We need a powered hand for people who have lost a hand below the elbow: a myoelectric hand, two fingers against a thumb, worn under our cosmetic glove. They use it as the helping hand, to hold a jar, carry a bag or pinch a zip. I'd like a 45 N pinch at the tips, a 5 kg carrying load (a bottle held upright puts half of that on the thumb), at least 80 mm of opening, and open to closed within 1.5 s. It has to keep its grip with no current, yet someone must be able to pull it open without tools when the battery is flat. People fall on these things, so the drive has to survive that. Think a million grips. The wearer sets the wrist with the other hand, at least 150° each way, and it stays put under load. The thumb must also get out of the way for a coat sleeve.

The socket is fixed: a 45 mm bore with four radial M3 screws at 90°, 6.7 mm below its rim. You have 30 mm of depth below the rim and 155 mm above it in any position, and 65 mm across the palm, not counting a thumb that's been set aside. Weight is what wearers complain about first, so 280 g without glove and battery. The socket has a 7.4 V pack with a switch, good for 10.6 W peak, and two skin electrodes that run on 5 V. Our leads end in 2 mm pitch plugs, two poles for the battery and three for each electrode.

We'll build 600 a year and want each one at about 1,200 euros in parts and labour. We're a precision turning, milling and gear shop. Tooling money stretches to half a dozen small moulds, and final assembly is two fitters at a bench with hand tools and a torque gauge.

**Design reasoning**

**What the grip asks of the drive**

Heights count from the top of the base flange, 2.3 mm above the socket rim.

- Pinch: 45 N at the fingertips is 3.65 N m about the finger pivot. The same 45 N on the thumb is 2.9 N m about its own pivot.
- Carrying: 5 kg is 49 N. The grip lies about 30 mm off the wrist axis, so the wrist must resist 1.5 N m of twist. It also tilts the hand with about 6 N m.
- Upright bottle: 24.5 N sideways on the thumb pad.
- A grip lasts seconds, but holding can last an hour, so holding must cost no current.

**1. Both jaws move, on one motor**

With a fixed thumb, 80 mm of opening needs about 58° of finger swing. That carries the finger pads about 50 mm behind the wrist axis and stretches the glove on one side only. A second motor for the thumb adds 27 g before its gears, and a second drive to pay for. I use one motor on the fingers and a crossed link, 40.5 mm between pins, that turns the thumb the other way. The fingers work over 38°, and the tips open to about 93 mm.

**2. The motor lies across the palm**

The motor and its planetary gears are 45 mm long with their cap. Standing along the forearm, they would need a bevel pair above them and lift the pivots by some 20 mm, which uses up the 155 mm above the rim. Sunk into the socket, they would take the room of the wrist brake and the electronics. Across the palm, every gear axis is parallel to the pivots, and the width is 56 mm.

**3. Ratio and motor**

- The motor is a bought 17 × 24 mm coreless type, 8,600 rpm at 6 V, 6.6 mN m/A.
- Two planetary stages of 5.5:1, a 10/65 pair and a 10/76 sector pair give 5.5² × 6.5 × 7.6 = 1,494:1.
- At 1.40 A, where the current limit is set, the motor gives 9.2 mN m. Less 1 mN m of lock drag, at an estimated 66% efficiency, that is 8.1 N m at the fingers.
- The pinch asks 3.65 N m for the fingers and 3.47 N m for the thumb through the link: 7.1 N m closed, plus pivot friction. Wide open it asks about 5.6 N m.
- The motor's lasting torque gives only 3.2 N m, so the full current flows just for the moment of gripping; then the lock holds.

The sector carries 15 teeth of module 0.6 on a 5 mm face. Sector, wheel and pinions are case-hardened 16MnCr5, because the last mesh carries 8.1 N m / 22.8 mm = 355 N.

**4. Holding without current**

A self-locking worm is less than 50% efficient. With this motor and ratio it would leave under 7.1 N m before any other loss, too little for the pinch. I use a wrap spring in a hardened drum instead. The motor side shrinks the coil and turns it freely; the finger side spreads it and it locks. It sits between the planetary stages. On the motor shaft its drag of about 5 N mm would take half the motor's torque; here the first stage divides that by 5.5.

**5. Falls and a flat battery**

The 65-tooth wheel slips on its hub between two phenolic linings. A disc spring presses them with 850 N: 850 N × 2 faces × 0.10 × 8.85 mm = 1.5 N m, or 11.4 N m at the fingers. That is above the drive's 8.1 N m. At the lock it is 1.5 N m / (6.5 × 5.5) = 42 N mm, against about 80 N mm of holding, so the clutch gives way first. Pulling the tips apart takes about 70 N closed and 90 N wide open.

**6. Frame and digits**

- Two aluminium plates stand 29 mm apart on a 7075 base. The drive plate's thumb arm steps 9.5 mm inward, which shortens the thumb shaft to 19.5 mm between shoulders.
- Finger cores are 3 mm 7075 plate with TPU moulded over them. They sit 19.5 mm apart on one bronze hub.
- The link is 2.5 mm hard-rolled stainless strip on bronze sleeves.
- Thumb base and blade are hardened stainless 420. The neck of the blade is only 4.35 mm wide and sees up to about 200 MPa in the pinch.

**7. A thumb that clicks aside**

The blade hinges 20° one way and 60° the other in clicks of 20°. Face teeth are pressed together by eight small disc springs. The bottle asks 24.5 N × 51.2 mm = 1.25 N m at the near end of the thumb pad, and 24.5 N × 58.6 mm = 1.44 N m at its far end.

Teeth cut with an 82° vee have flanks that rise at 49°. I estimate that in grease they would stand still only up to 1.4 N m, and the bottle could drop. So the vee is 70° and the flanks rise at 55°. With 7° for friction that gives 1.4 N m × tan 62° / tan 56° = 1.78 N m. The price is a stiffer click: about 2.8 N m, or 55 N at the thumb pad.

**8. Wrist, wires and control**

A hollow spigot under the base turns in an acetal bush. A 770 N disc spring clamps it: 770 N × 0.14 × (9.9 + 10.5 mm) = 2.2 N m of friction. A pin and a loose ring stop it after one whole turn, so the wires cannot wind up.

Two motor wires and two switch wires pass the 8 mm spigot bore and hang in a slack loop under a round 34 mm board. The three outside leads leave through a grommet, with a cable tie taking their pull.

There is no encoder, for cost. A microswitch and an adjustable cam end the opening, and the current limit ends the closing. Beyond both ends the link meets a stop: a steel collar on the finger hub when opening, the bronze thumb hub when closing.

**Making it at 600 a year**

- Turned from bar: wrist housing, base, barrel, shafts, hubs, link sleeves. Housing, base and barrel are then milled.
- Milled: side plate, drive plate, switch cam, hinge sleeve.
- Laser-cut, for the price aim, since flat parts then need no tools: sector, carrier plate, finger cores, link, metal washers, linings. Pivot and pin holes are reamed afterwards, and the sector is hobbed.
- Hobbed: wheel, pinions, sun, planets. Ring gears are broached.
- Moulds, five in all: motor cap, two finger covers, and wax tools for thumb base and blade. Casting saves milling the thumb's knuckles from solid stainless.
- Bought: motor, two 683 bearings, microswitch, disc springs, dowels, screws, connectors.

**Assembly and service**

1. Press the output pinion through the bearing in the barrel's nose into its carrier. Build the other gears and the lock in from the motor end. The ring seats step from 19.1 to 19.5 mm, so each piece slips through the seats before its own.
2. Fit switch and pivot shafts to the drive plate, and stand it on the base. Slide the barrel through onto two dowels, fix nose and lugs, and press on the cap.
3. Slide the assembled fingers, link and thumb onto their shafts.
4. Run in the clutch, set it to 1.5 ±0.1 N m on the torque gauge, and fit the wheel shaft.
5. Close with the side plate and set the cam.
6. Lay bush and stop ring in the wrist housing from above, set the hand on it and clamp it from below with washers, spring and nut. Then fit board, plugs, tie and end cover.

The board comes out from below. The harness's plug passes the board's window and the spigot, so each can be changed alone. Two tapped holes in the barrel's nose let a drift push the gears out.

**Check against the brief**

- Pinch 45 N: 8.0 N m at the lower end of the current limit against 7.1 plus friction and the stretch of the glove. Thin margin, to be tested.
- Carrying 5 kg: to be tested. With the bottle at the far end of the thumb pad, the thumb detent has 24% in hand: 1.78 N m against 1.44. That rests on an estimated friction, so the teeth must be tested in grease. The wrist bush and friction washer under the 6 N m tilt are a weak spot, whose edge pressure must be worked out. Held by pinch alone, 49 N needs a friction of 0.54 at the glove.
- Opening 80 mm: met, about 93 mm between the bare tips.
- Closing in 1.5 s: to be tested in the glove; without it, 37.8° / 32°/s = 1.2 s.
- Grip without current: to be tested; about 80 N mm of holding against 42.
- Opening by hand, flat battery: to be tested. Just 0.03 mm of lining wear takes about 8% off the clutch, so I must set an interval for readjusting it.
- Falls, and a million grips: to be tested. Tooth flanks reach an estimated 1,700 MPa, above the 1,500 or so that case-hardened steel bears without limit, so their life must be calculated first.
- Wrist 150° each way: met, 180°. Staying put under load: to be tested, 2.2 N m against 1.5 on an estimated friction.
- Thumb out of the way of a sleeve: missed as drawn. It swings 60° aside, but its tip then stands about 40 mm out in front of the side plate. May the sleeve go on over a closed hand instead, with the thumb left against the fingers? That must still be tried with a coat, in the glove.
- Above the rim, 155 mm: met, 137 mm at the fingers' highest point.
- Below the rim, 30 mm: met, 23.5 mm to the grommet.
- Socket: the four M3 threads match. The housing is drawn at the bore's full 45 mm, so its play is still to be set.
- Under your glove: not shown; I need its inner shape.
- Across the palm, 65 mm: met, 56 mm.
- Supply 7.4 V, 10.6 W: met at 7.4 V, missed at full charge. At 1.43 A the motor alone would take all of the 10.6 W, and the electronics draw another 10 mA. So its limit is set to 1.40 A, trimmed on a meter to ±0.02 A: 7.4 V × (1.42 + 0.01) A = 10.58 W at most, and at 1.38 A the fingers still get 8.0 N m. A full two-cell lithium pack gives 8.4 V × 1.43 A = 12.0 W, so the controller must hold the motor's mean voltage to 7.4 V.
- Electrodes and leads: plugs of 2 mm pitch with two and three poles are in; do they mate with yours? The board's 5 V regulator isn't laid out yet.
- Mass 280 g: missed, about 315 g (wrist 47, frame and drive 162, fingers 64, thumb and link 42). Pockets in the housing and holes in the sector are already in; the steel gears and thumb are the price of the pinch. I know no cheap way to lose 35 g: will you take the weight, or a weaker pinch with lighter gears and thumb? How much pinch the 35 g would cost, I must still work out.
- 1,200 euros: not costed. One motor, laser-cut flat parts, five small moulds and no encoder serve it. Beside hand tools, the press fits need an arbor press.

I won't release the model below until its detent teeth hold the bottle, the calculations and settings still open above are done, the tests are passed and you have answered on weight, sleeve, glove and plugs.

design.py (build123d, millimetres) builds the pieces and their assembly, and ends with product, the parts list, where each made piece names the folder of its shop programs. Its other words: bodies: what moves as one, the first standing still; joins: how the copies of a body hold; joints: a tree, each at 0 in the pose drawn; holds_by: the pair that keeps a setting, or hand, or load; stops: copies that meet at the end of a range; loops: pins that close a linkage; couples: gears, screws, belts and cables; followers: pushed along until they touch; springs: their two ends; cables: drawn only; order: each copy with the way it comes from, and how far; show: about six seconds of the product at work; stands: false if it is held, hung or bolted down; mounted: what a wall, door or bench holds; planet: wheels on a carrier; pushed: stays until it is moved on; part_of: the larger machine; yearly: how many are made in a year; spec: the ratings, loads, sizes and flows of such a product; drives: what moves each axis; tools: tool points with their payload. Part 1 of 3:

FILE: design.py
"""Myoelectric prosthetic hand: two fingers and a hinged thumb on one crosswise drive, with a friction wrist."""

import functools
from math import acos, asin, atan2, cos, degrees, dist, hypot, pi, radians, sin, sqrt, tan

from build123d import *


# Heights count from the top of the base flange; stations (_Y) run across the palm toward the motor cap.
FLANGE_Z = 50  # above the plugs; the leads, which run on into the socket, are drawn short
LEAD_IN = 0.2  # chamfer on small turned edges
EDGE = 0.3  # chamfer on seats and large edges
PLAY = 0.05  # running fits, off the shaft
BUSH_PLAY = 0.07  # in a bush, whose bore closes in as it is pressed home
PRESS, BUSH_PRESS, KEY_PRESS = 0.04, 0.03, 0.016  # press fits, on the shaft: rings in the barrel, bushes, ground and keyed ends
SLIDE_FIT = 0.03  # locating fits that go together by hand, off the shaft
BEARING_PRESS = 0.006  # k5 on the shaft, M6 in the housing
BEARING_SLIDE = 0.01  # g6 in the side plate's bearing, which floats on the pinion and comes off with the plate
M16, M2, M3 = 1.6, 2, 3
CLEAR = {M16: 1.8, M2: 2.2, M3: 3.2}  # holes that screws pass
CORE_DRILL = {M16: 1.25, M2: 1.6, M3: 2.5}

# Wrist
WRIST_D = 45  # the socket's standard face
WRIST_TOP = -2.3
WRIST_L = 20.3
WRIST_TURN = -13
WRIST_WALL_Z = -6.1  # underside of the top wall
STACK_ROOM_D = 25.6
LEDGE_Z = -12.2
BOARD_ROOM_D = 35
POCKET_R, POCKET_W, POCKET_SPAN = 18, 6, 54  # lighten the wall between the screws
DEEP_POCKET_Z, DEEP_POCKET_SPAN, DEEP_POCKET_ANGLES = -5.3, 46, (45, -135)  # where no screw needs the metal
SOCKET_HOLE_Z, SOCKET_THREAD, SOCKET_DRILL, SOCKET_SINK_D = -9, 5, 6.5, 3.5
COVER_T = 1
COVER_PILOT = 0.6
COVER_SCREW_R, COVER_SCREW_L, COVER_THREAD, COVER_DRILL = 19.5, 4, 3.7, 5
COVER_SCREW_ANGLES = (-45, 135)
GROMMET_R, GROMMET_ANGLE = 13, -135
GROMMET_D, GROMMET_H, GROMMET_BORE = 10.5, 2.2, 4.6
GROMMET_HOLE, GROMMET_LIP_D, GROMMET_LIP = 6.5, 8, 0.8
SPIGOT_D, SPIGOT_BORE, SPIGOT_SEAT_Z, SPIGOT_END_Z = 14, 8, -6.7, -13.6  # the harness plug passes the bore
SPIGOT_THREAD, SPIGOT_PITCH, SPIGOT_FLAT = 12, 1, 5.1
BUSH_D, BUSH_FLANGE_D, BUSH_L, FRICTION_D, FRICTION_T, WASHER_PLAY = 16, 28, 2.9, 25, 1, 0.2
WRIST_SPRING = (25, 12.2, 0.9, 1.15)  # DIN 2093 B25: outside, bore, thickness, fitted height (1.6 free)
WRIST_NUT_D, WRIST_NUT_FACE_D, WRIST_NUT_T, WRIST_NUT_SLOT = 22, 17, 4, (2, 3)  # DIN 981 KM1
STOP_R, STOP_PIN_Z, TRACK_D, TRACK_Z = 17.8, -3.5, (33, 42.4), -3.8
STOP_RING_BORE, STOP_RING_T, STOP_TAB_W, STOP_TAB_R = 38.6, 1.5, 4, 14.9
DOWEL_D, DOWEL_OVER, STOP_PIN_L, PLANET_PIN_L = 2, 0.02, 6, 4  # oversize pins in reamed holes
TIE_BUNDLE, TIE_STRAP, TIE_HEAD = 4.4, (1.8, 0.8), (3.6, 2.4, 3.2)  # round the leads, behind the grommet
LOST_MOTION = degrees(asin((STOP_TAB_W + DOWEL_D) / 2 / STOP_R))  # of the stop ring each way, which makes up the whole turn
BOARD_D, BOARD_T, BOARD_SCREW_R, BOARD_WINDOW_D = 34, 1.2, 14.8, 8  # the harness plug passes the window
BOARD_SPACER_D, BOARD_SPACER_L, BOARD_SCREW_L, BOARD_THREAD, BOARD_DRILL = 4, 2, 8, 5.6, 6.9
BOARD_TURN = GROMMET_ANGLE + 180  # the leads come in on the board's -X side
# Molex Pico-EZmate, pressed in from above with its wires lying flat; as plain boxes without contacts
POLE_PITCH, SOCKET_ENDS, SOCKET_FRONT, SOCKET_BACK, SOCKET_H = 1.2, 1.8, 2.5, 2, 1.55
SOCKET_WALL, SOCKET_FLOOR, PLUG_H, PLUG_KEY = 0.4, 0.25, 1.1, 0.8
# Sockets on the board: place, turn and poles; at no turn the wires leave toward -Y
HARNESS_SOCKET, BATTERY_SOCKET = ((9, -2.3), 180, 4), ((-7, 0), -90, 2)
ELECTRODE_SOCKETS = [((-6.2, side * 9), -90, 3) for side in (1, -1)]
LOOP_DROP = 4.6  # the harness hangs in a slack loop under the board
WRIST_BOTTOM = WRIST_TOP - WRIST_L
BOARD_Z = LEDGE_Z - BOARD_SPACER_L  # its bare back; parts and sockets face the end cover

# Frame
FLANGE_D, FLANGE_T = 48.5, 2
UPRIGHT_D, UPRIGHT_W, UPRIGHT_H, UPRIGHT_T = 46.5, 29, 14.5, 4.3
FOOT_H, FOOT_L = 2, 2.7
NOTCH_D = 8  # round the output pinion
LUG_X, LUG_W, LUG_H, LUG_T, LUG_R, LUG_SCREW_Z = 14.3, 6.5, 6, 3, 2, 3.1
PLATE_T = 3
SIDE_Y = -21.5  # inner face of the side plate
PAD_H, PAD_D, BEARING_PAD_D = 1, 6, 9
DRIVE_Y = 7.5  # inner face of the drive plate
PIVOT_Z = 48
FINGER_AT, THUMB_AT = (-18, PIVOT_Z), (20.5, PIVOT_Z)
SIDE_SCREWS = [(-10, 12), (0, 6.5), (10, 12)]
SIDE_SCREW_L, LUG_SCREW_L = 8, 6
SIDE_WASHER_D, SIDE_WASHER_T = 6, 0.5  # ISO 7092
SIDE_HALF_W, SIDE_EAR_R, SIDE_SADDLE_R, SIDE_SADDLE_Z = 13.8, 5, 25, 46.2
SIDE_BOTTOM_Z, SIDE_CORNER_Z, SIDE_WAIST_Z, SIDE_BULGE_R = 3.2, 8.2, 33, 16
DRIVE_HALF_W, DRIVE_EAR_R, DRIVE_WAIST_Z = 18.4, 4.7, 21.5
DRIVE_NOTCH, DRIVE_ARM_TOP, DRIVE_ARM_LOW = (-1.8, 33.2), (10.5, 42.3), (20.5, 36)
CRANK, CRANK_R0, CRANK_R1, CRANK_SHIFT = 9.5, 19, 29.5, 0.8  # the thumb arm steps inward along a cone about the drive
CORNER_R = 1.6  # inside corners of the plates
WIRE_D, WIRE_R, WIRE_ANGLE, WIRE_HOLE = 0.7, 14, -54, 3.5
WIRE_BUSH_BORE = 2.5
LEAD_D = 2
UPRIGHT_Y = SIDE_Y + PAD_H
EAR_Y = DRIVE_Y - CRANK
SHAFT_D, STUD_HOLE, STUD_OUT = 5, 3.05, 3.2
SHAFT_AF, SHAFT_FLAT_W, SHAFT_FLAT_Z = 4, 3, 2.6  # spanner flats under the front spacer
LOCATOR_R, LOCATOR_ANGLES, LOCATOR_L, LOCATOR_HOLE, LOCATOR_DEPTH = 6.5, (-20, -160), 8, 2.05, 2.8  # two dowels line up side plate, upright and barrel
NOSE_PIN_L, NOSE_PIN_DEPTH = 1.7, 2.4  # their ends in the barrel's nose
NOSE_SCREW_R, NOSE_SCREW_ANGLES, NOSE_SCREW_L, NOSE_SINK_D, NOSE_SINK = 8.5, (-48, -132), 6, 4.4, 1.8  # two screws draw the nose against the upright
NUT_AF, NUT_T, DOME_NUT_H, DOME_NUT_D, DOME_NUT_THREAD = 5.5, 2.4, 6, 5.2, 3.6

# Gears: module, teeth, profile shift
SECTOR = (0.6, 76, -0.4)
SECTOR_PINION = (0.6, 10, 0.4)
WHEEL = (0.4, 65, -0.4)
OUTPUT_PINION = (0.4, 10, 0.4)
SUN = (0.3, 12, 0.25)
PLANET = (0.3, 21, -0.25)
RING = (0.3, 54, -0.25)
PRESSURE_ANGLE, BACKLASH = 20, 0.03
PLANETS = 3


def polar(r, angle, about=(0, 0)):
    return (about[0] + r * cos(radians(angle)), about[1] + r * sin(radians(angle)))


def heading(a, b):
    return degrees(atan2(b[1] - a[1], b[0] - a[0]))


def crossing(a, ra, b, rb):
    """The point ra from a and rb from b, to the right of the line from a to b."""
    d = dist(a, b)
    return polar(ra, heading(a, b) - degrees(acos((ra**2 + d**2 - rb**2) / (2 * ra * d))), a)


def centres(a, b):
    return a[0] * (a[1] + b[1]) / 2


def tip_d(gear):
    return gear[0] * (gear[1] + 2 + 2 * gear[2])


def meshed(gear, at, turn, mate, mate_at):
    """The angle at which a mate's teeth stand in the gaps of a gear."""
    line = heading(at, mate_at)
    return (line + 180 - (180 - (line - turn) * gear[1]) / mate[1]) % (360 / mate[1])


WHEEL_X = DRIVE_X = 0
WHEEL_AT = (WHEEL_X, PIVOT_Z - sqrt(centres(SECTOR, SECTOR_PINION) ** 2 - (WHEEL_X - FINGER_AT[0]) ** 2))
DRIVE_AT = (DRIVE_X, WHEEL_AT[1] - sqrt(centres(WHEEL, OUTPUT_PINION) ** 2 - (DRIVE_X - WHEEL_X) ** 2))
LUG_SCREWS = [(DRIVE_X + side * LUG_X, LUG_SCREW_Z) for side in (-1, 1)]
LOCATORS = [polar(LOCATOR_R, angle, DRIVE_AT) for angle in LOCATOR_ANGLES]
NOSE_SCREWS = [polar(NOSE_SCREW_R, angle, DRIVE_AT) for angle in NOSE_SCREW_ANGLES]
ORBIT_R = centres(SUN, PLANET)
STAGE_RATIO = 1 + RING[1] / SUN[1]

# Drive
BARREL_D, NOSE_Y = 22, UPRIGHT_Y + UPRIGHT_T
BARREL_FLANGE_D, BARREL_FLANGE_T, COLLAR_D, COLLAR_END_Y = 26.4, 2.8, 25, 24
COLLAR_SCREW_Y, COLLAR_SCREW_L, COLLAR_SCREW_ANGLES = 17.5, 3, (38, 142, 218, 322)
NOSE_LIP, NOSE_HOLE, CARRIER_ROOM_D, CARRIER_ROOM = 0.5, 5.5, 14.2, 1.6
BEARING_BORE, BEARING_D, BEARING_W, BEARING_RACE_D = 3, 7, 3, 4.3  # 683
OUTPUT_RING_D, DRUM_D, RING_D = 19.1, 19.3, 19.5  # stepped seats: each piece slips through those of the next
RING_W, RING_BORE = 2.8, 15.7
THRUST_T, THRUST_BORE = 0.3, 5  # keeps the first planets off the motor screws
PLANET_W, FLOAT = 2.2, 0.1
CARRIER_D, CARRIER_T, CARRIER_HUB = 13.5, 1.8, 0.7
PINION_COLLAR_D = 3.3
DRUM_L, DRUM_WEB, DRUM_BORE, DRUM_HOLE = 6.1, 1, 14, 5
DOG_D, DOG_BORE, DOG_H, DOG_GAP, DOG_BACK = 12.2, 7.6, 2.85, 2, 3.5
LOCK_DISC, LOCK_BOSS_D, DOG_FILLET, DRUM_FILLET = 0.7, 5.2, 1.1, 0.5
KEY_D, KEY_FLAT, SUN_PILOT_D, SUN_PILOT_L = 2.8, 1.1, 2, 1.6  # the keyed ends of sun and pinion
LOCK_WIRE, LOCK_TURNS, LOCK_PITCH, TANG_BEND_R, TANG_TIP_R = 0.5, 4.5, 0.55, 0.9, 4
TANG_SLOPE = 20  # the tangs lean toward the middle of the coil, so that the dogs catch them at any end float
LOCK_FREE_D = 14.8  # the coil's outside before it goes into the drum
CUP_FLOOR, CUP_D, CUP_RIM_D, CUP_RIM_Y, CUP_END_Y = 1.2, 19.7, 22.4, 14, 20
MOTOR_D, MOTOR_L, MOTOR_BOSS_D, MOTOR_BOSS_H, MOTOR_SHAFT_D = 17, 24, 6, 1, 1.5  # a motor of size 1724
MOTOR_SCREW_R, MOTOR_SCREW_L, MOTOR_THREAD, MOTOR_TAG_R = 5, 3, 2.5, 5.5
SUNK_HEAD_D, SUNK_HEAD_H, SINK_D = 3, 1, 3.7  # ISO 7046 M1.6 and its countersink
CAP_D, CAP_Y, CAP_H, CAP_ROUND, CAP_CROWN = 28, 19.8, 8.5, 2.6, 0.8
CAP_RIBS, CAP_RIB_W, CAP_RIB_H, CAP_RIB_L, CAP_RIM_L, CAP_DRAFT = 42, 1.4, 0.3, 5.2, 0.7, 1
CAP_WALL, CAP_GRIP, CAP_BORE_DRAFT = 1, 0.02, 0.6  # its bore wedges onto the collar's knurl
CHANNEL_R, CHANNEL_D, CHANNEL_WALL, HOOD_L = 12.8, 6, 1.25, 9  # the hood carries the channel on to the drive plate
WHEEL_W, WHEEL_SEAT_D, WHEEL_SHAFT_D, JOURNAL_D = 3.2, 4.8, 4.95, 3  # the shank is as thick as the hob allows
WHEEL_FLAT, WHEEL_FLAT_L = 1.9, 3.2  # the clutch hub stops on the end of the flat, close to the bush
PINION_FILLET, SHOULDER_FILLET = 0.6, 0.2  # beside the teeth; at the journals and the flat
WHEEL_WEB, WHEEL_RECESS_D = 0.8, 21  # the slip clutch grips the web
LINING_BORE, LINING_T = 15, 0.5  # a wet-running lining on each side of the web, centred by the recess
CLUTCH_D, CLUTCH_L, CLUTCH_FLANGE_T, CLUTCH_SEAT_D, CLUTCH_SEAT_L, CLUTCH_WASHER_T = 20.4, 6.8, 1, 11, 1.5, 0.6
CLUTCH_RECESS_D, CLUTCH_RECESS = 7.2, 0.9  # round the flange of the gear bush
CLUTCH_THREAD, CLUTCH_PITCH, CLUTCH_THREAD_L, CLUTCH_FLAT, CLUTCH_NUT_AF, CLUTCH_NUT_T = 10, 0.75, 2.8, 4.3, 12, 2
CLUTCH_SPRING = (20, 10.2, 0.9, 1.13)  # outside, bore, thickness, fitted height (1.45 free)
CLUTCH_ROOM_D, CLUTCH_ROOM = 17, 2.5  # the notch in the barrel's nose
GEAR_BUSH_D, GEAR_BUSH_L, GEAR_BUSH_FLANGE_D, GEAR_BUSH_SEAT = 5, 2, 6.5, 2.1
CARRIER_Y = NOSE_Y + BEARING_W
RING_Y = CARRIER_Y + NOSE_LIP + CARRIER_ROOM
DRUM_Y = RING_Y + RING_W
STAGE_PITCH = RING_W + DRUM_L
PLANET_Y = CARRIER_Y + CARRIER_HUB + CARRIER_T + FLOAT
DOG_Y = DRUM_Y + DRUM_WEB + PLAY + LOCK_DISC
THRUST_Y = RING_Y + STAGE_PITCH + RING_W
CUP_Y = THRUST_Y + THRUST_T
MOTOR_Y = CUP_Y + CUP_FLOOR
WHEEL_Y = UPRIGHT_Y + 3 * FLOAT
WEB_Z = (LINING_T, LINING_T + WHEEL_WEB)  # its two faces, from the front of the wheel
CLUTCH_Y = WHEEL_Y - CLUTCH_FLANGE_T
CLUTCH_WASHER_Y = WHEEL_Y + WEB_Z[1] + LINING_T
CLUTCH_SPRING_Y = CLUTCH_WASHER_Y + CLUTCH_WASHER_T

# Fingers
INDEX_Y, MIDDLE_Y, CORE_T = -15, 4.5, 3
CROSS_PIN_R, CROSS_PIN_ANGLE = 15.5, 69.5
CARRIER_PLATE_T, LINK_GAP, SECTOR_T = 3, 2.8, 5
HUB_D, HUB_COLLAR_D, CROSS_PIN_D, CROSS_COLLAR_D, SLEEVE_D = 7, 8.5, 4, 6, 6
HUB_OUT = (0.3, 0.2)  # the hubs stand out in front and behind, so that turned lengths set the end play
SECTOR_HUB_R, SECTOR_EYE_R, SECTOR_RIM_R, SECTOR_NECK_R, SECTOR_NECK_AT = 7, 4.5, 19.8, 2.5, (15.5, 34)
SECTOR_TEETH, SECTOR_TURN = 15, -64
SECTOR_WINDOW_R, SECTOR_WINDOW, ARM_HOLE_R, ARM_HOLE_D = 12.6, (10.8, 5), 8.5, 4  # lighten the sector and the carrier plate
LINK_L, LINK_T, LINK_EYE_R = 40.5, 2.5, 4.7
LINK_BELLY, LINK_BACK = (22, 4, 10), (15, 31.6, -30)  # centres and radii of its edges
LINK_LOBE = [(28.5, 5.8, 2), (20, 0, 0)]  # carries the saddle of the closing stop
SPACER_D, WASHER_D, WASHER_T, SPACER_RING_D = 9, 10.5, 1.2, 9.5
STOP_COLLAR_D = 9.5  # the link's neck meets it at the opening stop
CORE_ROOT_R = 6.8
CORE_OUTLINE = [(6, 14.5, 4), (14.5, 41, -3), (27.5, 56.7, -3), (39, 70.5, 1.9), (24.6, 62.2, 2), (5.4, 42.4, 2)]
CORE_KEYS, CORE_KEY_D = [(5.6, 27), (7.4, 38)], 3
# Sections of a finger cover about its pivot: back (x, y), palm (x, y), half width
CUFF_ROWS = [(-8.6, 0, 10.6, 0, 6.1), (-4.9, 19, 12.8, 17.8, 6.1)]
COVER_ROWS = [
    (-4.3, 21, 11.7, 19.8, 5.6),
    (0.5, 44.5, 14.7, 40.7, 5.6),
    (21.8, 66.7, 27.9, 56.7, 5.3),
    (40, 74.7, 42.3, 66.2, 4.9),
]
COVER_TIP = [(41.8, 75.3, 43.3, 66.9, 4.8), (43.1, 75.3, 43.9, 67.4, 4.5), (43.9, 74.7, 44.3, 68, 3.9), (44.3, 73.7, 44.5, 68.7, 3)]  # blends into the flat pad
COVER_FULLNESS, COVER_DRAFT, COVER_STEP = 2.5, 2, 2
COVER_BACK_END = 5  # the back of the cover stops short of the pivot
COVER_ARCH_R, NUT_RECESS_D, INNER_RECESS_R, INNER_FACE = 8.4, 8, 5.4, 4
GROOVE_PATH, GROOVE_W, GROOVE_FLOOR = [(-3.3, 6), (5.2, 43), (23.4, 62)], 3.4, 4.2
OPEN_ANGLE, SHUT_ANGLE = 36, -1.8  # the limit switch has tripped; the tips touch
OPEN_STOP, SHUT_STOP = 39, -5  # the link meets the stop collar; the thumb hub
CROSS_PIN_AT = polar(CROSS_PIN_R, CROSS_PIN_ANGLE, FINGER_AT)
INDEX_FACE_Y = INDEX_Y - CORE_T / 2
CARRIER_PLATE_Y = INDEX_Y + CORE_T / 2
GAP_Y = CARRIER_PLATE_Y + CARRIER_PLATE_T
LINK_Y = GAP_Y + (LINK_GAP - LINK_T) / 2
SECTOR_Y = GAP_Y + LINK_GAP
MIDDLE_FACE_Y = MIDDLE_Y + CORE_T / 2
WHEEL_TURN = meshed(SECTOR, FINGER_AT, SECTOR_TURN, SECTOR_PINION, WHEEL_AT)
DRIVE_TURN = meshed(WHEEL, WHEEL_AT, WHEEL_TURN, OUTPUT_PINION, DRIVE_AT)

# Thumb
THUMB_T, THUMB_LEVER, THUMB_BOSS_R, THUMB_EYE_R, THUMB_COLLAR_D = 3, 13.5, 5.5, 4.5, 10
PIN_BOSS_D, PIN_BOSS_PLAY, HUB_BOSS_D, HUB_CORE_D, BOSS_FILLET = 7, 0.6, 9.6, 5.5, 0.5  # cast bosses behind the base take the link screw and the hub
BOSS_H = GAP_Y - INDEX_Y - THUMB_T / 2  # they reach to the link
HINGE_ANGLE, HINGE_RISE, KNUCKLE_D = -25.5, 12.7, 10
KNUCKLES = (-3.8, 0.6, 5, 10.4)  # the fork's faces along the hinge
KNUCKLE_PLAY = 0.05  # between the ground faces, which carry the moment of the pinch; the pin shares an overload
KNUCKLE_FOOT, KNUCKLE_FILLET, THUMB_EDGE_R = 5.6, 1, 0.6
FORK_FLOOR, BLADE_FLAT, SWING_RANGE = 4.35, 4.1, (-20, 60)
DETENT_TEETH, DETENT_ANGLE, DETENT_LIFT, DETENT_D = 18, 70, 0.24, 6.8  # face teeth on blade and sleeve click every 20 degrees
HINGE_SLEEVE_AF, HINGE_SLEEVE_L, HINGE_SLEEVE_NOSE = 7, 2.3, 0.6  # its hexagon slides in the outer knuckle, and its bore steadies the pin
HINGE_SPRING = (8, 4.2, 0.4, 0.51)  # DIN 2093 A8: outside, bore, thickness, fitted height (0.6 free)
HINGE_PAIRS, SPRING_ROOM_D, SPRING_ROOM = 4, 8.2, 3.5  # nested pairs, stacked face to face in the outer knuckle
HINGE_PIN_D, HINGE_PILOT = 4, 1  # the shank seats in the tapped knuckle, which sets the springs' preload
THREAD_RUN_OUT, RUN_OUT_D = 1, 3.1  # both shoulder screws are plain next to the shoulder, and their holes are relieved there
HINGE_HEAD = (9, 2.4, 1.2, 4, 1.5)  # diameter, height, edge radius, hexagon socket and its depth
BLADE_SHOULDER, NECK_R, NECK_BLEND_R = 6, 1, 3  # the neck flares to both shoulders, and blends into the knuckle
GATE_FLAT = 0.15  # where the casting gate is ground off the knuckle
# The blade's corners above its shoulders, with their radii
BLADE_OUTLINE = [(4.1, 38.6, 6), (-20.9, 58.6, 1.3), (-19.1, 51.2, 6), (-3.3, 34.9, 2), (-0.2, 17.9, 12)]
BLADE_ROOT = (-2.7, KNUCKLES[3])
BLADE_KNUCKLE = (KNUCKLES[1], KNUCKLES[2] - KNUCKLE_PLAY)
LINK_SLEEVE_FLANGE_D, LINK_SCREW_L, LINK_HEAD = 7.2, 10, (6, 2.4, 1, 2.5, 1.4)
LINK_PIN_D, LINK_SHANK_L = 4, 6.5  # the link screw's ground shank is let into the boss
LINK_PIN_AT = crossing(CROSS_PIN_AT, LINK_L, THUMB_AT, THUMB_LEVER)
LINK_PIN_LOCAL = polar(THUMB_LEVER, heading(THUMB_AT, LINK_PIN_AT) - HINGE_ANGLE)
LINK_SCREW_Y = INDEX_FACE_Y + LINK_SCREW_L
SWING_SLACK = degrees(acos(BLADE_FLAT / hypot(FORK_FLOOR, THUMB_T / 2)) - atan2(THUMB_T / 2, FORK_FLOOR))
SWING_FLATS = (SWING_RANGE[0] + SWING_SLACK, SWING_RANGE[1] - SWING_SLACK)

# Limit switch, behind the two small holes of the drive plate
SWITCH_AT, SWITCH_ANGLE, SWITCH_PITCH, SWITCH_SCREW_L = (-13.2, 35.6), 31, 6.5, 10
SWITCH_PAD_D, SWITCH_PAD_H = 4.4, 2.4  # brings the plunger under the cam
SWITCH_SIZE, SWITCH_BELOW, SWITCH_HOLE = (12.8, 6.5, 5.8), 1.5, 2.1  # Omron D2F, located by its M2 screws
PLUNGER_X, PLUNGER_D, PLUNGER_TOP, PLUNGER_TRAVEL = 1.5, 1.6, 5.9, 0.7  # it trips after 0.4
# The cam is turned on the finger hub until the switch trips at the full opening, and is locked there. Its ramp covers trip heights
# of 5.5 +-0.3 and gives about 0.2 of overtravel at the hard stop; its crest passes 0.1 clear of the case.
CAM_R, CAM_CREST_R, CAM_CREST_ANGLES, CAM_T = 7, 8, (-118, -108), 3.6
CAM_SCREW_ANGLE, CAM_SCREW_L, CAM_SCREW_HEX = 180, 3, 0.9  # reached from the back of the hand
TERMINAL_PITCH, TERMINAL_SIZE = 5.08, (0.5, 3.5, 1.2)
COMMON, NORMALLY_OPEN = 1, 0  # terminals, in pitches toward the plunger's end
SWITCH_Y = DRIVE_Y - SWITCH_PAD_H
SWITCH_HOLES = [polar(side * SWITCH_PITCH / 2, SWITCH_ANGLE, SWITCH_AT) for side in (-1, 1)]

PAN_HEAD = {M16: (3.2, 1.3), M2: (4, 1.6), M3: (5.6, 2.4)}  # ISO 7045
LEAD_PLUG_L, LEAD_PLUG_T, LEAD_PLUG_PITCH = 7, 4.5, 2  # JST PH, as plain boxes without contacts
BOTTOM = (Align.CENTER, Align.CENTER, Align.MIN)
TOP = (Align.CENTER, Align.CENTER, Align.MAX)


# Sketches that several pieces use


def half_section(outside, inside=(), start=0, edge=LEAD_IN, sharp=()):
    """Half of a turned piece about Z, from steps (diameter, length); its outer corners are chamfered, except those on the diameters in sharp."""

    def stairs(steps):
        z, points = start, []
        for d, length in steps:
            points += [(d / 2, z), (d / 2, z + length)]
            z += length
        return points

    corners = stairs(outside) + stairs(inside or [(0, sum(length for d, length in outside))])[::-1]
    points = []
    for before, here, after in zip(corners[-1:] + corners[:-1], corners, corners[1:] + corners[:1]):
        a, b = Vector(before) - Vector(here), Vector(after) - Vector(here)
        size = min(edge, 0.4 * a.length, 0.4 * b.length)
        if here[0] and b.cross(a).Z > 0 and size > 0.07 and 2 * here[0] not in sharp:
            points += [Vector(here) + a.normalized() * size, Vector(here) + b.normalized() * size]
        else:
            points.append(Vector(here))
    return Plane.XZ * Face(Wire.make_polygon(points))


def outline(circles):
    """The face inside a line drawn anticlockwise round circles (x, y, r): r = 0 is a corner, r < 0 a hollow."""
    runs = []
    for a, b in zip(circles, circles[1:] + circles[:1]):
        way = heading(a, b) - degrees(asin((b[2] - a[2]) / dist(a[:2], b[:2])))
        runs.append((polar(a[2], way - 90, a), polar(b[2], way - 90, b), way))
    edges = []
    for circle, came, goes in zip(circles, runs[-1:] + runs[:-1], runs):
        if circle[2]:
            edges.append(Edge.make_tangent_arc(came[1], polar(1, came[2]), goes[0]))
        edges.append(Edge.make_line(goes[0], goes[1]))
    return Face(Wire(edges))


def rounded(corners):
    """The face inside a polygon of corners (x, y, radius), anticlockwise."""
    circles = []
    for before, here, after in zip(corners[-1:] + corners[:-1], corners, corners[1:] + corners[:1]):
        bend = (heading(here, after) - heading(before, here) + 180) % 360 - 180
        r = here[2] if bend > 0 else -here[2]
        circles.append((*polar(r / cos(radians(bend / 2)), heading(before, here) + bend / 2 + 90, here), r))
    return outline(circles)


def gear_face(gear, inner=False):
    """Involute teeth, one of them on +X; inner gives the opening of a ring gear."""
    module, teeth, shift = gear
    pitch_r, alpha = module * teeth / 2, radians(PRESSURE_ANGLE)
    base_r = pitch_r * cos(alpha)
    root_r = RING_BORE / 2 if inner else pitch_r + module * (shift - 1.25)
    tip_r = pitch_r + module * (shift + (1.25 if inner else 1))
    thick = module * (pi / 2 + 2 * shift * tan(alpha)) + (BACKLASH if inner else -BACKLASH)

    def half(r):
        roll = acos(min(base_r / r, 1))
        return degrees(thick / 2 / pitch_r + tan(alpha) - alpha - tan(roll) + roll)

    low = max(root_r, base_r)
    radii = [low + (tip_r - low) * (k / 4) ** 1.5 for k in range(5)]
    edges = []
    for k in range(teeth):
        at, step = 360 * k / teeth, 360 / teeth
        rising, falling = [polar(r, at - half(r)) for r in radii], [polar(r, at + half(r)) for r in radii[::-1]]
        feet = polar(root_r, at - half(low)), polar(root_r, at + half(low))
        edges += [Edge.make_line(feet[0], rising[0])] if root_r < low else []
        edges += [Edge.make_spline([Vector(p) for p in rising]), Edge.make_three_point_arc(rising[-1], polar(tip_r, at), falling[0]), Edge.make_spline([Vector(p) for p in falling])]
        edges += [Edge.make_line(falling[-1], feet[1])] if root_r < low else []
        edges.append(Edge.make_three_point_arc(feet[1], polar(root_r, at + step / 2), polar(root_r, at + step - half(low))))
    return Face(Wire(edges))


def keyed_face(d, flat):
    """A round with one flat, on -X."""
    half = sqrt(d**2 / 4 - flat**2)
    return Face(Wire([Edge.make_three_point_arc((-flat, -half), (d / 2, 0), (-flat, half)), Edge.make_line((-flat, half), (-flat, -half))]))


def hex_face(flats):
    return Face(Wire.make_polygon([polar(flats / sqrt(3), 60 * k) for k in range(6)]))


def lifted(face, z):
    return Pos(0, 0, z) * face


def flat_cutter(flat, z0, z1):
    """What a key flat takes off the -X side of a shaft."""
    return Pos(-flat, 0, z0) * Solid.make_box(SPIGOT_D, 2 * SPIGOT_D, z1 - z0, Plane((-SPIGOT_D, -SPIGOT_D, 0)))


def blind_hole(thread, tapped, drilled):
    """A tapped blind hole that runs down from z = 0 and ends in the drill's point."""
    core = CORE_DRILL[thread] / 2
    points = [(0, 0), (thread / 2, 0), (thread / 2, -tapped), (core, -tapped), (core, -drilled), (0, -drilled - core * tan(radians(31)))]
    return Solid.revolve(Plane.XZ * Face(Wire.make_polygon(points)), 360, Axis.Z)


def seat(d, depth, edge=LEAD_IN):
    """A flat-bottomed seat that runs down from z = 0, with its lead-in."""
    points = [(0, 0), (d / 2 + edge, 0), (d / 2, -edge), (d / 2, -depth), (0, -depth)]
    return Solid.revolve(Plane.XZ * Face(Wire.make_polygon(points)), 360, Axis.Z)


def make_turned(outside, inside=(), **options):
    with BuildPart() as piece:
        revolve(half_section(outside, inside, **options), Axis.Z)
    return piece.part


# Wrist


def tab_gap_face():
    """The gap in the track's inner wall, in which the stop ring's tab swings."""
    ways = [90 - WRIST_TURN + side * LOST_MOTION for side in (-1, 1)]
    flanks = [[polar(STOP_TAB_W / 2, way + side * 90, polar(r, way)) for r in (STOP_TAB_R - 2, STOP_R + 1)] for side, way in zip((-1, 1), ways)]
    return rounded([(*p, CORNER_R) for p in flanks[0] + flanks[1][::-1]])


def wrist_housing_section():
    recess = WRIST_TOP + FLANGE_T + FRICTION_T
    inside = [(BOARD_ROOM_D, LEDGE_Z - WRIST_BOTTOM), (STACK_ROOM_D, WRIST_WALL_Z - LEDGE_Z), (BUSH_D, WRIST_TOP - recess - WRIST_WALL_Z), (BUSH_FLANGE_D + 1, recess)]
    return half_section([(WRIST_D, WRIST_L)], inside, WRIST_BOTTOM, EDGE)


def make_wrist_housing():
    with BuildPart() as housing:
        revolve(wrist_housing_section(), Axis.Z)
        with BuildSketch(Plane.XY.offset(WRIST_TOP)):  # the track of stop pin and stop ring
            Circle(TRACK_D[1] / 2)
            Circle(TRACK_D[0] / 2, mode=Mode.SUBTRACT)
            add(tab_gap_face())
        extrude(amount=TRACK_Z - WRIST_TOP, mode=Mode.SUBTRACT)
        with BuildSketch(Plane.XY.offset(LEDGE_Z)):
            with PolarLocations(0, 4):
                SlotArc(CenterArc((0, 0), POCKET_R, -POCKET_SPAN / 2, POCKET_SPAN, mode=Mode.PRIVATE), POCKET_W)
        extrude(amount=WRIST_BOTTOM - LEDGE_Z, mode=Mode.SUBTRACT)
        with BuildSketch(Plane.XY.offset(DEEP_POCKET_Z)):
            for angle in DEEP_POCKET_ANGLES:
                SlotArc(CenterArc((0, 0), POCKET_R, angle - DEEP_POCKET_SPAN / 2, DEEP_POCKET_SPAN, mode=Mode.PRIVATE), POCKET_W)
        extrude(amount=WRIST_BOTTOM - DEEP_POCKET_Z, mode=Mode.SUBTRACT)
        with PolarLocations(WRIST_D / 2, 4), Locations(Location((0, 0, SOCKET_HOLE_Z), (0, 90, 0))):
            add(blind_hole(M3, SOCKET_THREAD, SOCKET_DRILL), mode=Mode.SUBTRACT)
            Cone(0, SOCKET_SINK_D / 2, SOCKET_SINK_D / 2, align=TOP, mode=Mode.SUBTRACT)
        with Locations(*[(*polar(COVER_SCREW_R, a), WRIST_BOTTOM) for a in COVER_SCREW_ANGLES]):
            add(blind_hole(M16, COVER_THREAD, COVER_DRILL), rotation=(180, 0, 0), mode=Mode.SUBTRACT)
        with Locations(*[(*polar(BOARD_SCREW_R, a), LEDGE_Z) for a in COVER_SCREW_ANGLES]):
            add(blind_hole(M2, BOARD_THREAD, BOARD_DRILL), rotation=(180, 0, 0), mode=Mode.SUBTRACT)
    return housing.part


def make_end_cover():
    with BuildPart() as cover:
        revolve(half_section([(WRIST_D, COVER_T), (BOARD_ROOM_D - 2 * PLAY, COVER_PILOT)]), Axis.Z)
        with Locations(*[polar(COVER_SCREW_R, a) for a in COVER_SCREW_ANGLES]):
            Hole(CLEAR[M16] / 2)
        with Locations(polar(GROMMET_R, GROMMET_ANGLE)):
            Hole(GROMMET_HOLE / 2)
    return cover.part


def make_wrist_bush():
    return make_turned([(BUSH_D - PLAY, BUSH_L), (BUSH_FLANGE_D, FRICTION_T)], [(SPIGOT_D, BUSH_L + FRICTION_T)], edge=EDGE)


def make_friction_washer():
    with BuildPart() as washer:
        Cylinder(FRICTION_D / 2, FRICTION_T, align=BOTTOM)
        Hole(SPIGOT_D / 2 + WASHER_PLAY)
    return washer.part


def make_keyed_washer():
    with BuildPart() as washer:
        Cylinder(FRICTION_D / 2, FRICTION_T, align=BOTTOM)
        extrude(keyed_face(SPIGOT_THREAD + 2 * WASHER_PLAY, SPIGOT_FLAT + WASHER_PLAY), FRICTION_T, mode=Mode.SUBTRACT)
    return washer.part


def make_stop_ring():
    with BuildPart() as ring:
        with BuildSketch():
            Circle(TRACK_D[1] / 2 - WASHER_PLAY)
            Circle(STOP_RING_BORE / 2, mode=Mode.SUBTRACT)
            with Locations((0, STOP_TAB_R)):
                Rectangle(STOP_TAB_W, STOP_RING_BORE / 2 + 1 - STOP_TAB_R, align=(Align.CENTER, Align.MIN))
        extrude(amount=STOP_RING_T)
    return ring.part


def make_control_board():
    with BuildPart() as board:
        with BuildSketch():
            Circle(BOARD_D / 2)
            Circle(BOARD_WINDOW_D / 2, mode=Mode.SUBTRACT)
            with Locations(*[polar(BOARD_SCREW_R, a - BOARD_TURN) for a in COVER_SCREW_ANGLES]):
                Circle(CLEAR[M2] / 2, mode=Mode.SUBTRACT)
        extrude(amount=BOARD_T)
    return board.part


# Frame


BASE_STEPS = [(SPIGOT_THREAD, SPIGOT_SEAT_Z - SPIGOT_END_Z), (SPIGOT_D - FLOAT, -FLANGE_T - SPIGOT_SEAT_Z), (FLANGE_D, FLANGE_T)]
STOP_HOLE_DEPTH = STOP_PIN_Z + STOP_PIN_L + FLANGE_T + 1


def make_base():
    front = Plane.XZ.offset(-UPRIGHT_Y)
    with BuildPart() as base:
        with Locations((0, UPRIGHT_Y, 0)):
            Box(UPRIGHT_W, UPRIGHT_T, UPRIGHT_H, align=(Align.CENTER, Align.MIN, Align.MIN))
            Box(UPRIGHT_W, UPRIGHT_T + FOOT_L, FOOT_H, align=(Align.CENTER, Align.MIN, Align.MIN))
        with BuildSketch(Plane.XZ.offset(-DRIVE_Y - PLATE_T)) as lugs:
            with Locations(*[(x, LUG_H / 2) for x, z in LUG_SCREWS]):
                Rectangle(LUG_W, LUG_H)
            fillet(lugs.vertices().group_by(Axis.Y)[-1], LUG_R)
            with Locations(*LUG_SCREWS):
                Circle(CLEAR[M3] / 2, mode=Mode.SUBTRACT)
        extrude(amount=-LUG_T)
        Cylinder(UPRIGHT_D / 2, UPRIGHT_H, align=BOTTOM, mode=Mode.INTERSECT)
        with BuildSketch(front):
            with Locations(DRIVE_AT):
                Circle(NOTCH_D / 2)
            with Locations(*SIDE_SCREWS):
                Circle(M3 / 2)
            with Locations(*LOCATORS):
                Circle(DOWEL_D / 2)
            with Locations(*NOSE_SCREWS):
                Circle(CLEAR[M2] / 2)
        extrude(amount=-UPRIGHT_T, mode=Mode.SUBTRACT)
        with BuildSketch(front), Locations(*NOSE_SCREWS):
            Circle(NOSE_SINK_D / 2)
        extrude(amount=-NOSE_SINK, mode=Mode.SUBTRACT)
        revolve(half_section(BASE_STEPS, [(SPIGOT_BORE, -SPIGOT_END_Z)], SPIGOT_END_Z, EDGE), Axis.Z)
        add(flat_cutter(SPIGOT_FLAT, SPIGOT_END_Z, SPIGOT_SEAT_Z), mode=Mode.SUBTRACT)
        with Locations((0, -STOP_R, -FLANGE_T)):
            Cylinder(DOWEL_D / 2, STOP_HOLE_DEPTH, align=BOTTOM, mode=Mode.SUBTRACT)
    return base.part


def side_plate_face():
    saddle = ((FINGER_AT[0] + THUMB_AT[0]) / 2, SIDE_SADDLE_Z + SIDE_SADDLE_R, -SIDE_SADDLE_R)
    left, right = (-SIDE_HALF_W, SIDE_CORNER_Z), (SIDE_HALF_W, SIDE_CORNER_Z)
    with BuildSketch() as plate:
        add(outline([(*left, 0), (*right, 0), (SIDE_HALF_W, SIDE_WAIST_Z, 0), (*THUMB_AT, SIDE_EAR_R), saddle, (*FINGER_AT, SIDE_EAR_R), (-SIDE_HALF_W, SIDE_WAIST_Z - 2, 0)]))
        with BuildLine():
            ThreePointArc(left, (0, SIDE_BOTTOM_Z), right)
            Line(right, left)
        make_face()
        with BuildLine():  # the bulge that guards the wheel
            top, low = polar(SIDE_BULGE_R, 150, WHEEL_AT), polar(SIDE_BULGE_R, 215, WHEEL_AT)
            RadiusArc(low, top, SIDE_BULGE_R)
            Polyline(top, WHEEL_AT, low)
        make_face()
    return plate.sketch.face()


def pad_face():
    """The seat of the side plate on the upright."""
    return outline([*[(*at, PAD_D / 2) for at in SIDE_SCREWS], (*DRIVE_AT, BEARING_PAD_D / 2)])


def make_side_plate():
    """Drawn as it stands, with its inner face on z = 0 and its outer face up."""
    with BuildPart() as plate:
        extrude(side_plate_face(), PLATE_T, dir=(0, 0, 1))
        extrude(pad_face(), PAD_H, dir=(0, 0, -1))
        with Locations(*SIDE_SCREWS):
            Hole(CLEAR[M3] / 2)
        with Locations(FINGER_AT, THUMB_AT):
            Hole(STUD_HOLE / 2)
        with Locations((*DRIVE_AT, -PAD_H)):
            add(seat(BEARING_D - BEARING_PRESS, BEARING_W), rotation=(180, 0, 0), mode=Mode.SUBTRACT)
            add(seat(NOSE_HOLE, BEARING_W + LEAD_IN), rotation=(180, 0, 0), mode=Mode.SUBTRACT)
        with Locations(WHEEL_AT):
            add(seat(GEAR_BUSH_D, GEAR_BUSH_SEAT), rotation=(180, 0, 0), mode=Mode.SUBTRACT)
        with Locations(*[(*at, -PAD_H) for at in LOCATORS]):
            add(seat(LOCATOR_HOLE, LOCATOR_DEPTH), rotation=(180, 0, 0), mode=Mode.SUBTRACT)
    return plate.part


def drive_plate_face():
    left, right = DRIVE_X - DRIVE_HALF_W, DRIVE_X + DRIVE_HALF_W
    notch = (DRIVE_NOTCH[0], DRIVE_NOTCH[1] + CORNER_R, -CORNER_R)
    return outline([(left, 0, 0), (right, 0, 0), (right, DRIVE_WAIST_Z, 0), (*DRIVE_ARM_LOW, 0), (*THUMB_AT, DRIVE_EAR_R), (*DRIVE_ARM_TOP, 0), notch, (*FINGER_AT, DRIVE_EAR_R), (left, DRIVE_WAIST_Z - 4, 0)])


def switch_pad_face():
    return outline([(*at, SWITCH_PAD_D / 2) for at in SWITCH_HOLES])


def make_drive_plate():
    """Drawn as it stands, with its outer face on z = 0 and its inner face up."""
    reach = 2 * CRANK_R1
    crank = [(0, 0), (CRANK_R0, 0), (CRANK_R1, CRANK), (reach, CRANK), (reach, CRANK + PLATE_T), (CRANK_R1 - CRANK_SHIFT, CRANK + PLATE_T), (CRANK_R0 - CRANK_SHIFT, PLATE_T), (0, PLATE_T)]
    split = DRIVE_NOTCH[0]
    with BuildPart() as plate:
        with BuildSketch(Plane.XZ.shift_origin((DRIVE_X, 0, 0)).offset(-DRIVE_AT[1])):
            Polygon(*crank, align=None)
        revolve(axis=Axis((*DRIVE_AT, 0), (0, 0, 1)))
        with BuildSketch():  # the cone belongs to the thumb arm alone
            Polygon((split, reach), (split, DRIVE_AT[1]), (reach, DRIVE_AT[1]), (reach, reach), align=None)
        extrude(amount=CRANK + PLATE_T, mode=Mode.INTERSECT)
        with BuildSketch():
            Polygon((-reach, 0), (reach, 0), (reach, DRIVE_AT[1]), (split, DRIVE_AT[1]), (split, reach), (-reach, reach), align=None)
        extrude(amount=PLATE_T)
        extrude(drive_plate_face(), CRANK + PLATE_T, dir=(0, 0, 1), mode=Mode.INTERSECT)
        extrude(lifted(switch_pad_face(), PLATE_T), SWITCH_PAD_H, dir=(0, 0, 1))
        with Locations(DRIVE_AT):
            Hole(BARREL_D / 2)
            add(seat(BARREL_D, PLATE_T, EDGE), rotation=(180, 0, 0), mode=Mode.SUBTRACT)
        with Locations(FINGER_AT, THUMB_AT):
            Hole(STUD_HOLE / 2)
        with Locations(*LUG_SCREWS):
            Hole(M3 / 2)
        with Locations(*SWITCH_HOLES):
            Hole(M2 / 2)
        with Locations(polar(WIRE_R, WIRE_ANGLE, DRIVE_AT)):
            Hole(WIRE_HOLE / 2)
        with Locations((*WHEEL_AT, PLATE_T)):
            add(seat(GEAR_BUSH_D, GEAR_BUSH_SEAT), mode=Mode.SUBTRACT)
    return plate.part


def make_pivot_shaft(span):
    stud = PLATE_T + STUD_OUT
    with BuildPart() as shaft:
        revolve(half_section([(M3, stud), (SHAFT_D - BUSH_PLAY, span), (M3, stud)], start=-stud, edge=EDGE, sharp=(SHAFT_D - BUSH_PLAY,)), Axis.Z)
        with Locations(*[(0, side * (SHAFT_AF + SHAFT_D) / 2, SHAFT_FLAT_Z) for side in (-1, 1)]):
            Box(SHAFT_D, SHAFT_D, SHAFT_FLAT_W, mode=Mode.SUBTRACT)
    return shaft.part


def make_finger_shaft():
    return make_pivot_shaft(DRIVE_Y - SIDE_Y)


def make_thumb_shaft():
    return make_pivot_shaft(EAR_Y - SIDE_Y)


HUB_Y = INDEX_FACE_Y - HUB_OUT[0]
SPACER_L = HUB_Y - SIDE_Y - 2 * PLAY


def make_finger_spacer():
    return make_turned([(SPACER_D, SPACER_L)], [(SHAFT_D + FLOAT, SPACER_L)])


def make_thumb_spacer():
    return make_turned([(WASHER_D, SPACER_L)], [(SHAFT_D + FLOAT, SPACER_L)])


def make_pivot_washer():
    return make_turned([(WASHER_D, WASHER_T)], [(SHAFT_D + FLOAT, WASHER_T)], edge=0)


# Drive; z runs from the output toward the motor


def collar_holes(z):
    return [Plane((0, 0, z), z_dir=(*polar(1, angle), 0)) for angle in COLLAR_SCREW_ANGLES]


NOSE_HOLES = [polar(LOCATOR_R, -angle) for angle in LOCATOR_ANGLES]
NOSE_THREADS = [polar(NOSE_SCREW_R, -angle) for angle in NOSE_SCREW_ANGLES]  # a drift through them pushes the gears out
CLUTCH_ROOM_AT = (WHEEL_X - DRIVE_X, DRIVE_AT[1] - WHEEL_AT[1])

def barrel_section():
    """Its seat slides and turns in the drive plate, and its flange stands clear of it: the nose alone clocks and holds the barrel."""
    seat_y, flange_y = DRIVE_Y - EDGE, DRIVE_Y + PLATE_T + 2 * FLOAT
    outside = [(BARREL_D - FLOAT, seat_y - NOSE_Y), (BARREL_D - SLIDE_FIT, flange_y - seat_y), (BARREL_FLANGE_D, BARREL_FLANGE_T), (COLLAR_D, COLLAR_END_Y - flange_y - BARREL_FLANGE_T)]
    nose = [(BEARING_D - BEARING_PRESS, BEARING_W), (NOSE_HOLE, NOSE_LIP), (CARRIER_ROOM_D, CARRIER_ROOM)]
    seats = [(OUTPUT_RING_D, RING_W - FLOAT), (DRUM_D, DRUM_L), (RING_D, RING_W)]
    mouth = [(CUP_D, CUP_RIM_Y - THRUST_Y - 2 * FLOAT), (CUP_RIM_D, COLLAR_END_Y - CUP_RIM_Y + 3 * FLOAT)]
    return half_section(outside, nose + seats + mouth, edge=EDGE, sharp=(NOSE_HOLE,))


def make_barrel():
    with BuildPart() as barrel:
        revolve(barrel_section(), Axis.Z)
        with Locations(*collar_holes(COLLAR_SCREW_Y - NOSE_Y)):
            Cylinder(CLEAR[M16] / 2, COLLAR_D, align=BOTTOM, mode=Mode.SUBTRACT)
        with Locations(*NOSE_HOLES):
            add(seat(LOCATOR_HOLE, NOSE_PIN_DEPTH), rotation=(180, 0, 0), mode=Mode.SUBTRACT)
        with Locations(*NOSE_THREADS):
            Cylinder(M2 / 2, RING_Y - NOSE_Y, align=BOTTOM, mode=Mode.SUBTRACT)
        with Locations(CLUTCH_ROOM_AT):
            Cylinder(CLUTCH_ROOM_D / 2, CLUTCH_ROOM, align=BOTTOM, mode=Mode.SUBTRACT)
    return barrel.part


def make_motor_cup():
    length = CUP_END_Y - CUP_Y
    with BuildPart() as cup:
        outside = [(CUP_D - FLOAT, CUP_RIM_Y - CUP_Y), (CUP_RIM_D - PLAY, CUP_END_Y - CUP_RIM_Y)]
        revolve(half_section(outside, [(MOTOR_BOSS_D, CUP_FLOOR), (MOTOR_D + 2 * FLOAT, length - CUP_FLOOR)], sharp=(MOTOR_BOSS_D,)), Axis.Z)
        with Locations(Plane.XY.reverse()), PolarLocations(MOTOR_SCREW_R, 2):
            CounterSinkHole(CLEAR[M16] / 2, SINK_D / 2, CUP_FLOOR, 90)
        with Locations(*collar_holes(COLLAR_SCREW_Y - CUP_Y)):
            Cylinder(M16 / 2, COLLAR_D, align=BOTTOM, mode=Mode.SUBTRACT)
    return cup.part


def cap_shapes():
    """The cap's ribbed outside and its hollow, each with the bulge over the motor wires."""
    body_r = CAP_D / 2 - CAP_RIB_H

    def dome(r, height, round_r, crown, draft=CAP_DRAFT):
        """A drafted wall, a rounded edge and a crowned top."""
        with BuildSketch(Plane.XZ) as half:
            with BuildLine():
                corner = (r - tan(radians(draft)) * (height - crown), height - crown)
                Polyline((0, height), (0, 0), (r, 0), corner)
                TangentArc((0, height), corner, tangent=(1, 0))
            make_face()
            fillet(half.vertices().sort_by_distance(corner)[0], round_r)
        return Solid.revolve(half.sketch.face(), 360, Axis.Z)

    channel = Pos(*polar(CHANNEL_R, -WIRE_ANGLE))
    outer = [dome(body_r, CAP_H + CAP_CROWN / 2, CAP_ROUND, CAP_CROWN), channel * dome(CHANNEL_D / 2, CAP_H - 0.2, CHANNEL_D / 3, 0.1)]
    inner = [dome((COLLAR_D - CAP_GRIP) / 2, CAP_H + CAP_CROWN / 2 - CAP_WALL, CAP_ROUND - CAP_WALL, CAP_CROWN, CAP_BORE_DRAFT), channel * dome(CHANNEL_D / 2 - CHANNEL_WALL, CAP_H - CAP_WALL, CHANNEL_D / 6, 0.05)]
    with BuildPart() as outside:
        add(outer)
        with BuildSketch():
            with PolarLocations(CAP_D / 2 - 0.5, CAP_RIBS, -WIRE_ANGLE):
                Rectangle(1, CAP_RIB_W)
        extrude(amount=CAP_RIB_L, taper=CAP_DRAFT)
        with BuildSketch():  # the rim that joins the ribs
            Circle(CAP_D / 2 + PLAY)
        extrude(amount=CAP_RIM_L, taper=CAP_DRAFT)
        with BuildSketch(Plane.XY.rotated((0, 0, -WIRE_ANGLE))):  # the hood
            with Locations((CHANNEL_R, 0)):
                Circle(CHANNEL_D / 2)
                Circle(CHANNEL_D / 2 - CHANNEL_WALL, mode=Mode.SUBTRACT)
            split(bisect_by=Plane.YZ.offset(WIRE_R))
        extrude(amount=-HOOD_L, taper=CAP_DRAFT)
    with BuildPart() as hollow:
        add(inner)
    return outside.part, hollow.part


def make_motor_cap():
    outside, hollow = cap_shapes()
    with BuildPart() as cap:
        add(outside)
        add(hollow, mode=Mode.SUBTRACT)
    return cap.part


def make_ring_gear(seat_d=RING_D):
    with BuildPart() as ring:
        revolve(half_section([(seat_d + PRESS, RING_W)]), Axis.Z)
        extrude(gear_face(RING, inner=True), RING_W, dir=(0, 0, 1), mode=Mode.SUBTRACT)
    return ring.part


def make_output_ring_gear():
    return make_ring_gear(OUTPUT_RING_D)


def make_thrust_washer():
    with BuildPart() as washer:
        Cylinder(RING_D / 2, THRUST_T, align=BOTTOM)
        Hole(THRUST_BORE / 2)
    return washer.part


def make_planet():
    with BuildPart() as planet:
        extrude(gear_face(PLANET), PLANET_W, dir=(0, 0, 1))
        Hole((DOWEL_D + PLAY) / 2)
    return planet.part


def make_output_carrier():
    with BuildPart() as carrier:
        revolve(half_section([(BEARING_RACE_D, CARRIER_HUB), (CARRIER_D, CARRIER_T)], sharp=(BEARING_RACE_D,)), Axis.Z)
        extrude(keyed_face(KEY_D, KEY_FLAT), CARRIER_HUB + CARRIER_T, mode=Mode.SUBTRACT)
        with PolarLocations(ORBIT_R, PLANETS):
            Hole(DOWEL_D / 2)
    return carrier.part


def make_first_carrier():
    """Its two dogs, on -X, push the lock spring's tangs."""
    with BuildPart() as carrier:
        revolve(half_section([(DOG_D, DOG_H), (CARRIER_D, CARRIER_T)], [(DOG_BORE, DOG_H), (SUN_PILOT_D, CARRIER_T)], -DOG_H, sharp=(DOG_D, DOG_BORE, SUN_PILOT_D)), Axis.Z)
        with Locations((-DOG_GAP / 2, 0, 0)):
            Box(CARRIER_D, CARRIER_D, DOG_H, align=(Align.MIN, Align.CENTER, Align.MAX), mode=Mode.SUBTRACT)
        with Locations((-DOG_BACK, 0, 0)):
            Box(CARRIER_D, CARRIER_D, DOG_H, align=(Align.MAX, Align.CENTER, Align.MAX), mode=Mode.SUBTRACT)
        with PolarLocations(ORBIT_R, PLANETS, 180):
            Hole(DOWEL_D / 2)
    return carrier.part


def make_lock_hub():
    """Its half-round dog, on +X, spreads the lock spring when the fingers push back."""
    journal = DRUM_WEB + PLAY
    with BuildPart() as hub:
        revolve(half_section([(DRUM_HOLE - PLAY, journal), (DOG_D, LOCK_DISC)], sharp=(DOG_D,)), Axis.Z)
        with BuildSketch(Plane.XY.offset(journal + LOCK_DISC)) as dog:
            Circle(DOG_D / 2)
            with Locations((DOG_GAP / 2, 0)):
                Rectangle(DOG_D, DOG_D, align=(Align.MAX, Align.CENTER), mode=Mode.SUBTRACT)
            Circle(LOCK_BOSS_D / 2)
            fillet([v for v in dog.vertices() if abs(v.Y) < LOCK_BOSS_D / 2 and abs(v.X - DOG_GAP / 2) < 0.01], DOG_FILLET)
        extrude(amount=DOG_H)
        extrude(keyed_face(KEY_D, KEY_FLAT), journal + LOCK_DISC + DOG_H, mode=Mode.SUBTRACT)
    return hub.part


def make_lock_drum():
    with BuildPart() as drum:
        revolve(half_section([(DRUM_D + PRESS, DRUM_L)], [(DRUM_HOLE, DRUM_WEB), (DRUM_BORE, DRUM_L - DRUM_WEB)], sharp=(DRUM_HOLE,)), Axis.Z)
        fillet(drum.edges().filter_by_position(Axis.Z, DRUM_WEB, DRUM_WEB).sort_by(SortBy.RADIUS)[-1], DRUM_FILLET)
    return drum.part


LOCK_COIL_R = (DRUM_BORE - LOCK_WIRE) / 2
TANG_LEAD = degrees(asin(TANG_BEND_R / (LOCK_COIL_R - TANG_BEND_R)))
TANG_ROOT_R = (LOCK_COIL_R - TANG_BEND_R) * cos(radians(TANG_LEAD))
LOCK_SWEEP = 360 * LOCK_TURNS - 2 * TANG_LEAD
COIL_START = Location(polar(LOCK_COIL_R, 90 + TANG_LEAD), 180 + TANG_LEAD)
TANG_PLANE = Plane(COIL_START * Rot(TANG_SLOPE, 0, 0) * COIL_START.inverse())


def make_lock_spring():
    """A wrap spring with both tangs bent inward along Y, and sloping toward each other."""
    rise = LOCK_PITCH * LOCK_SWEEP / 360
    coil = [(*polar(LOCK_COIL_R, 90 + TANG_LEAD + LOCK_SWEEP * k / 160), rise * k / 160) for k in range(161)]
    tang = [(0, TANG_TIP_R + (TANG_ROOT_R - TANG_TIP_R) * k / 4) for k in range(4)]
    tang += [polar(TANG_BEND_R, (90 + TANG_LEAD) * k / 4, (-TANG_BEND_R, TANG_ROOT_R)) for k in range(4)]
    tang = [TANG_PLANE.from_local_coords(p) for p in tang]
    with BuildPart() as spring:
        with BuildLine() as path:
            Spline(*tang, *coil, *[(x, -y, rise - z) for x, y, z in tang[::-1]])
        with BuildSketch(Plane(path.line @ 0, z_dir=path.line % 0)):
            Circle(LOCK_WIRE / 2)
        sweep()
    return spring.part


def make_sun():
    teeth_l, shank_l = DRUM_Y - PLANET_Y, DOG_Y + DOG_H - DRUM_Y
    with BuildPart() as sun:
        revolve(half_section([(KEY_D + KEY_PRESS, shank_l), (SUN_PILOT_D - PLAY, SUN_PILOT_L)]), Axis.Z)
        Cylinder((KEY_D + KEY_PRESS) / 2, 2 * LEAD_IN, align=BOTTOM)
        add(flat_cutter(KEY_FLAT, 0, shank_l), mode=Mode.SUBTRACT)
        extrude(gear_face(SUN), teeth_l, dir=(0, 0, -1))
    return sun.part


def make_output_pinion():
    """z = 0 is its end in the side plate's bearing."""
    collar = NOSE_Y - UPRIGHT_Y
    key_z = BEARING_W + collar + BEARING_W
    key_l = CARRIER_HUB + CARRIER_T
    with BuildPart() as pinion:
        revolve(half_section([(BEARING_BORE - BEARING_SLIDE, BEARING_W + FLOAT), (PINION_COLLAR_D, collar - FLOAT), (BEARING_BORE + BEARING_PRESS, BEARING_W), (KEY_D + KEY_PRESS, key_l)], sharp=(PINION_COLLAR_D,)), Axis.Z)
        add(flat_cutter(KEY_FLAT, key_z, key_z + key_l), mode=Mode.SUBTRACT)
        extrude(lifted(gear_face(OUTPUT_PINION), BEARING_W + 2 * FLOAT), WHEEL_W + 4 * FLOAT, dir=(0, 0, 1))
    return pinion.part


def wheel_section(stock=0):
    """Stock is left in the bore and across the web for grinding."""
    inside = [(WHEEL_RECESS_D, WEB_Z[0] - stock / 2), (CLUTCH_SEAT_D - stock, WHEEL_WEB + stock), (WHEEL_RECESS_D, WHEEL_W - WEB_Z[1] - stock / 2)]
    return half_section([(tip_d(WHEEL), WHEEL_W)], inside, edge=0)


def make_wheel():
    """It turns on the clutch hub, and drives it through the linings on both faces of its web."""
    with BuildPart() as wheel:
        extrude(gear_face(WHEEL), WHEEL_W, dir=(0, 0, 1))
        Hole(CLUTCH_SEAT_D / 2)
        for z, align in zip(WEB_Z, (TOP, BOTTOM)):
            with Locations((0, 0, z)):
                Cylinder(WHEEL_RECESS_D / 2, WHEEL_W, align=align, mode=Mode.SUBTRACT)
    return wheel.part


JOURNAL_L = GEAR_BUSH_L + PAD_H - 3 * FLOAT
WHEEL_SHAFT_Y = UPRIGHT_Y + FLOAT
WHEEL_SEAT_L = CLUTCH_Y + CLUTCH_L + EDGE - WHEEL_SHAFT_Y
WHEEL_SPAN = DRIVE_Y - PAD_H - FLOAT - WHEEL_SHAFT_Y
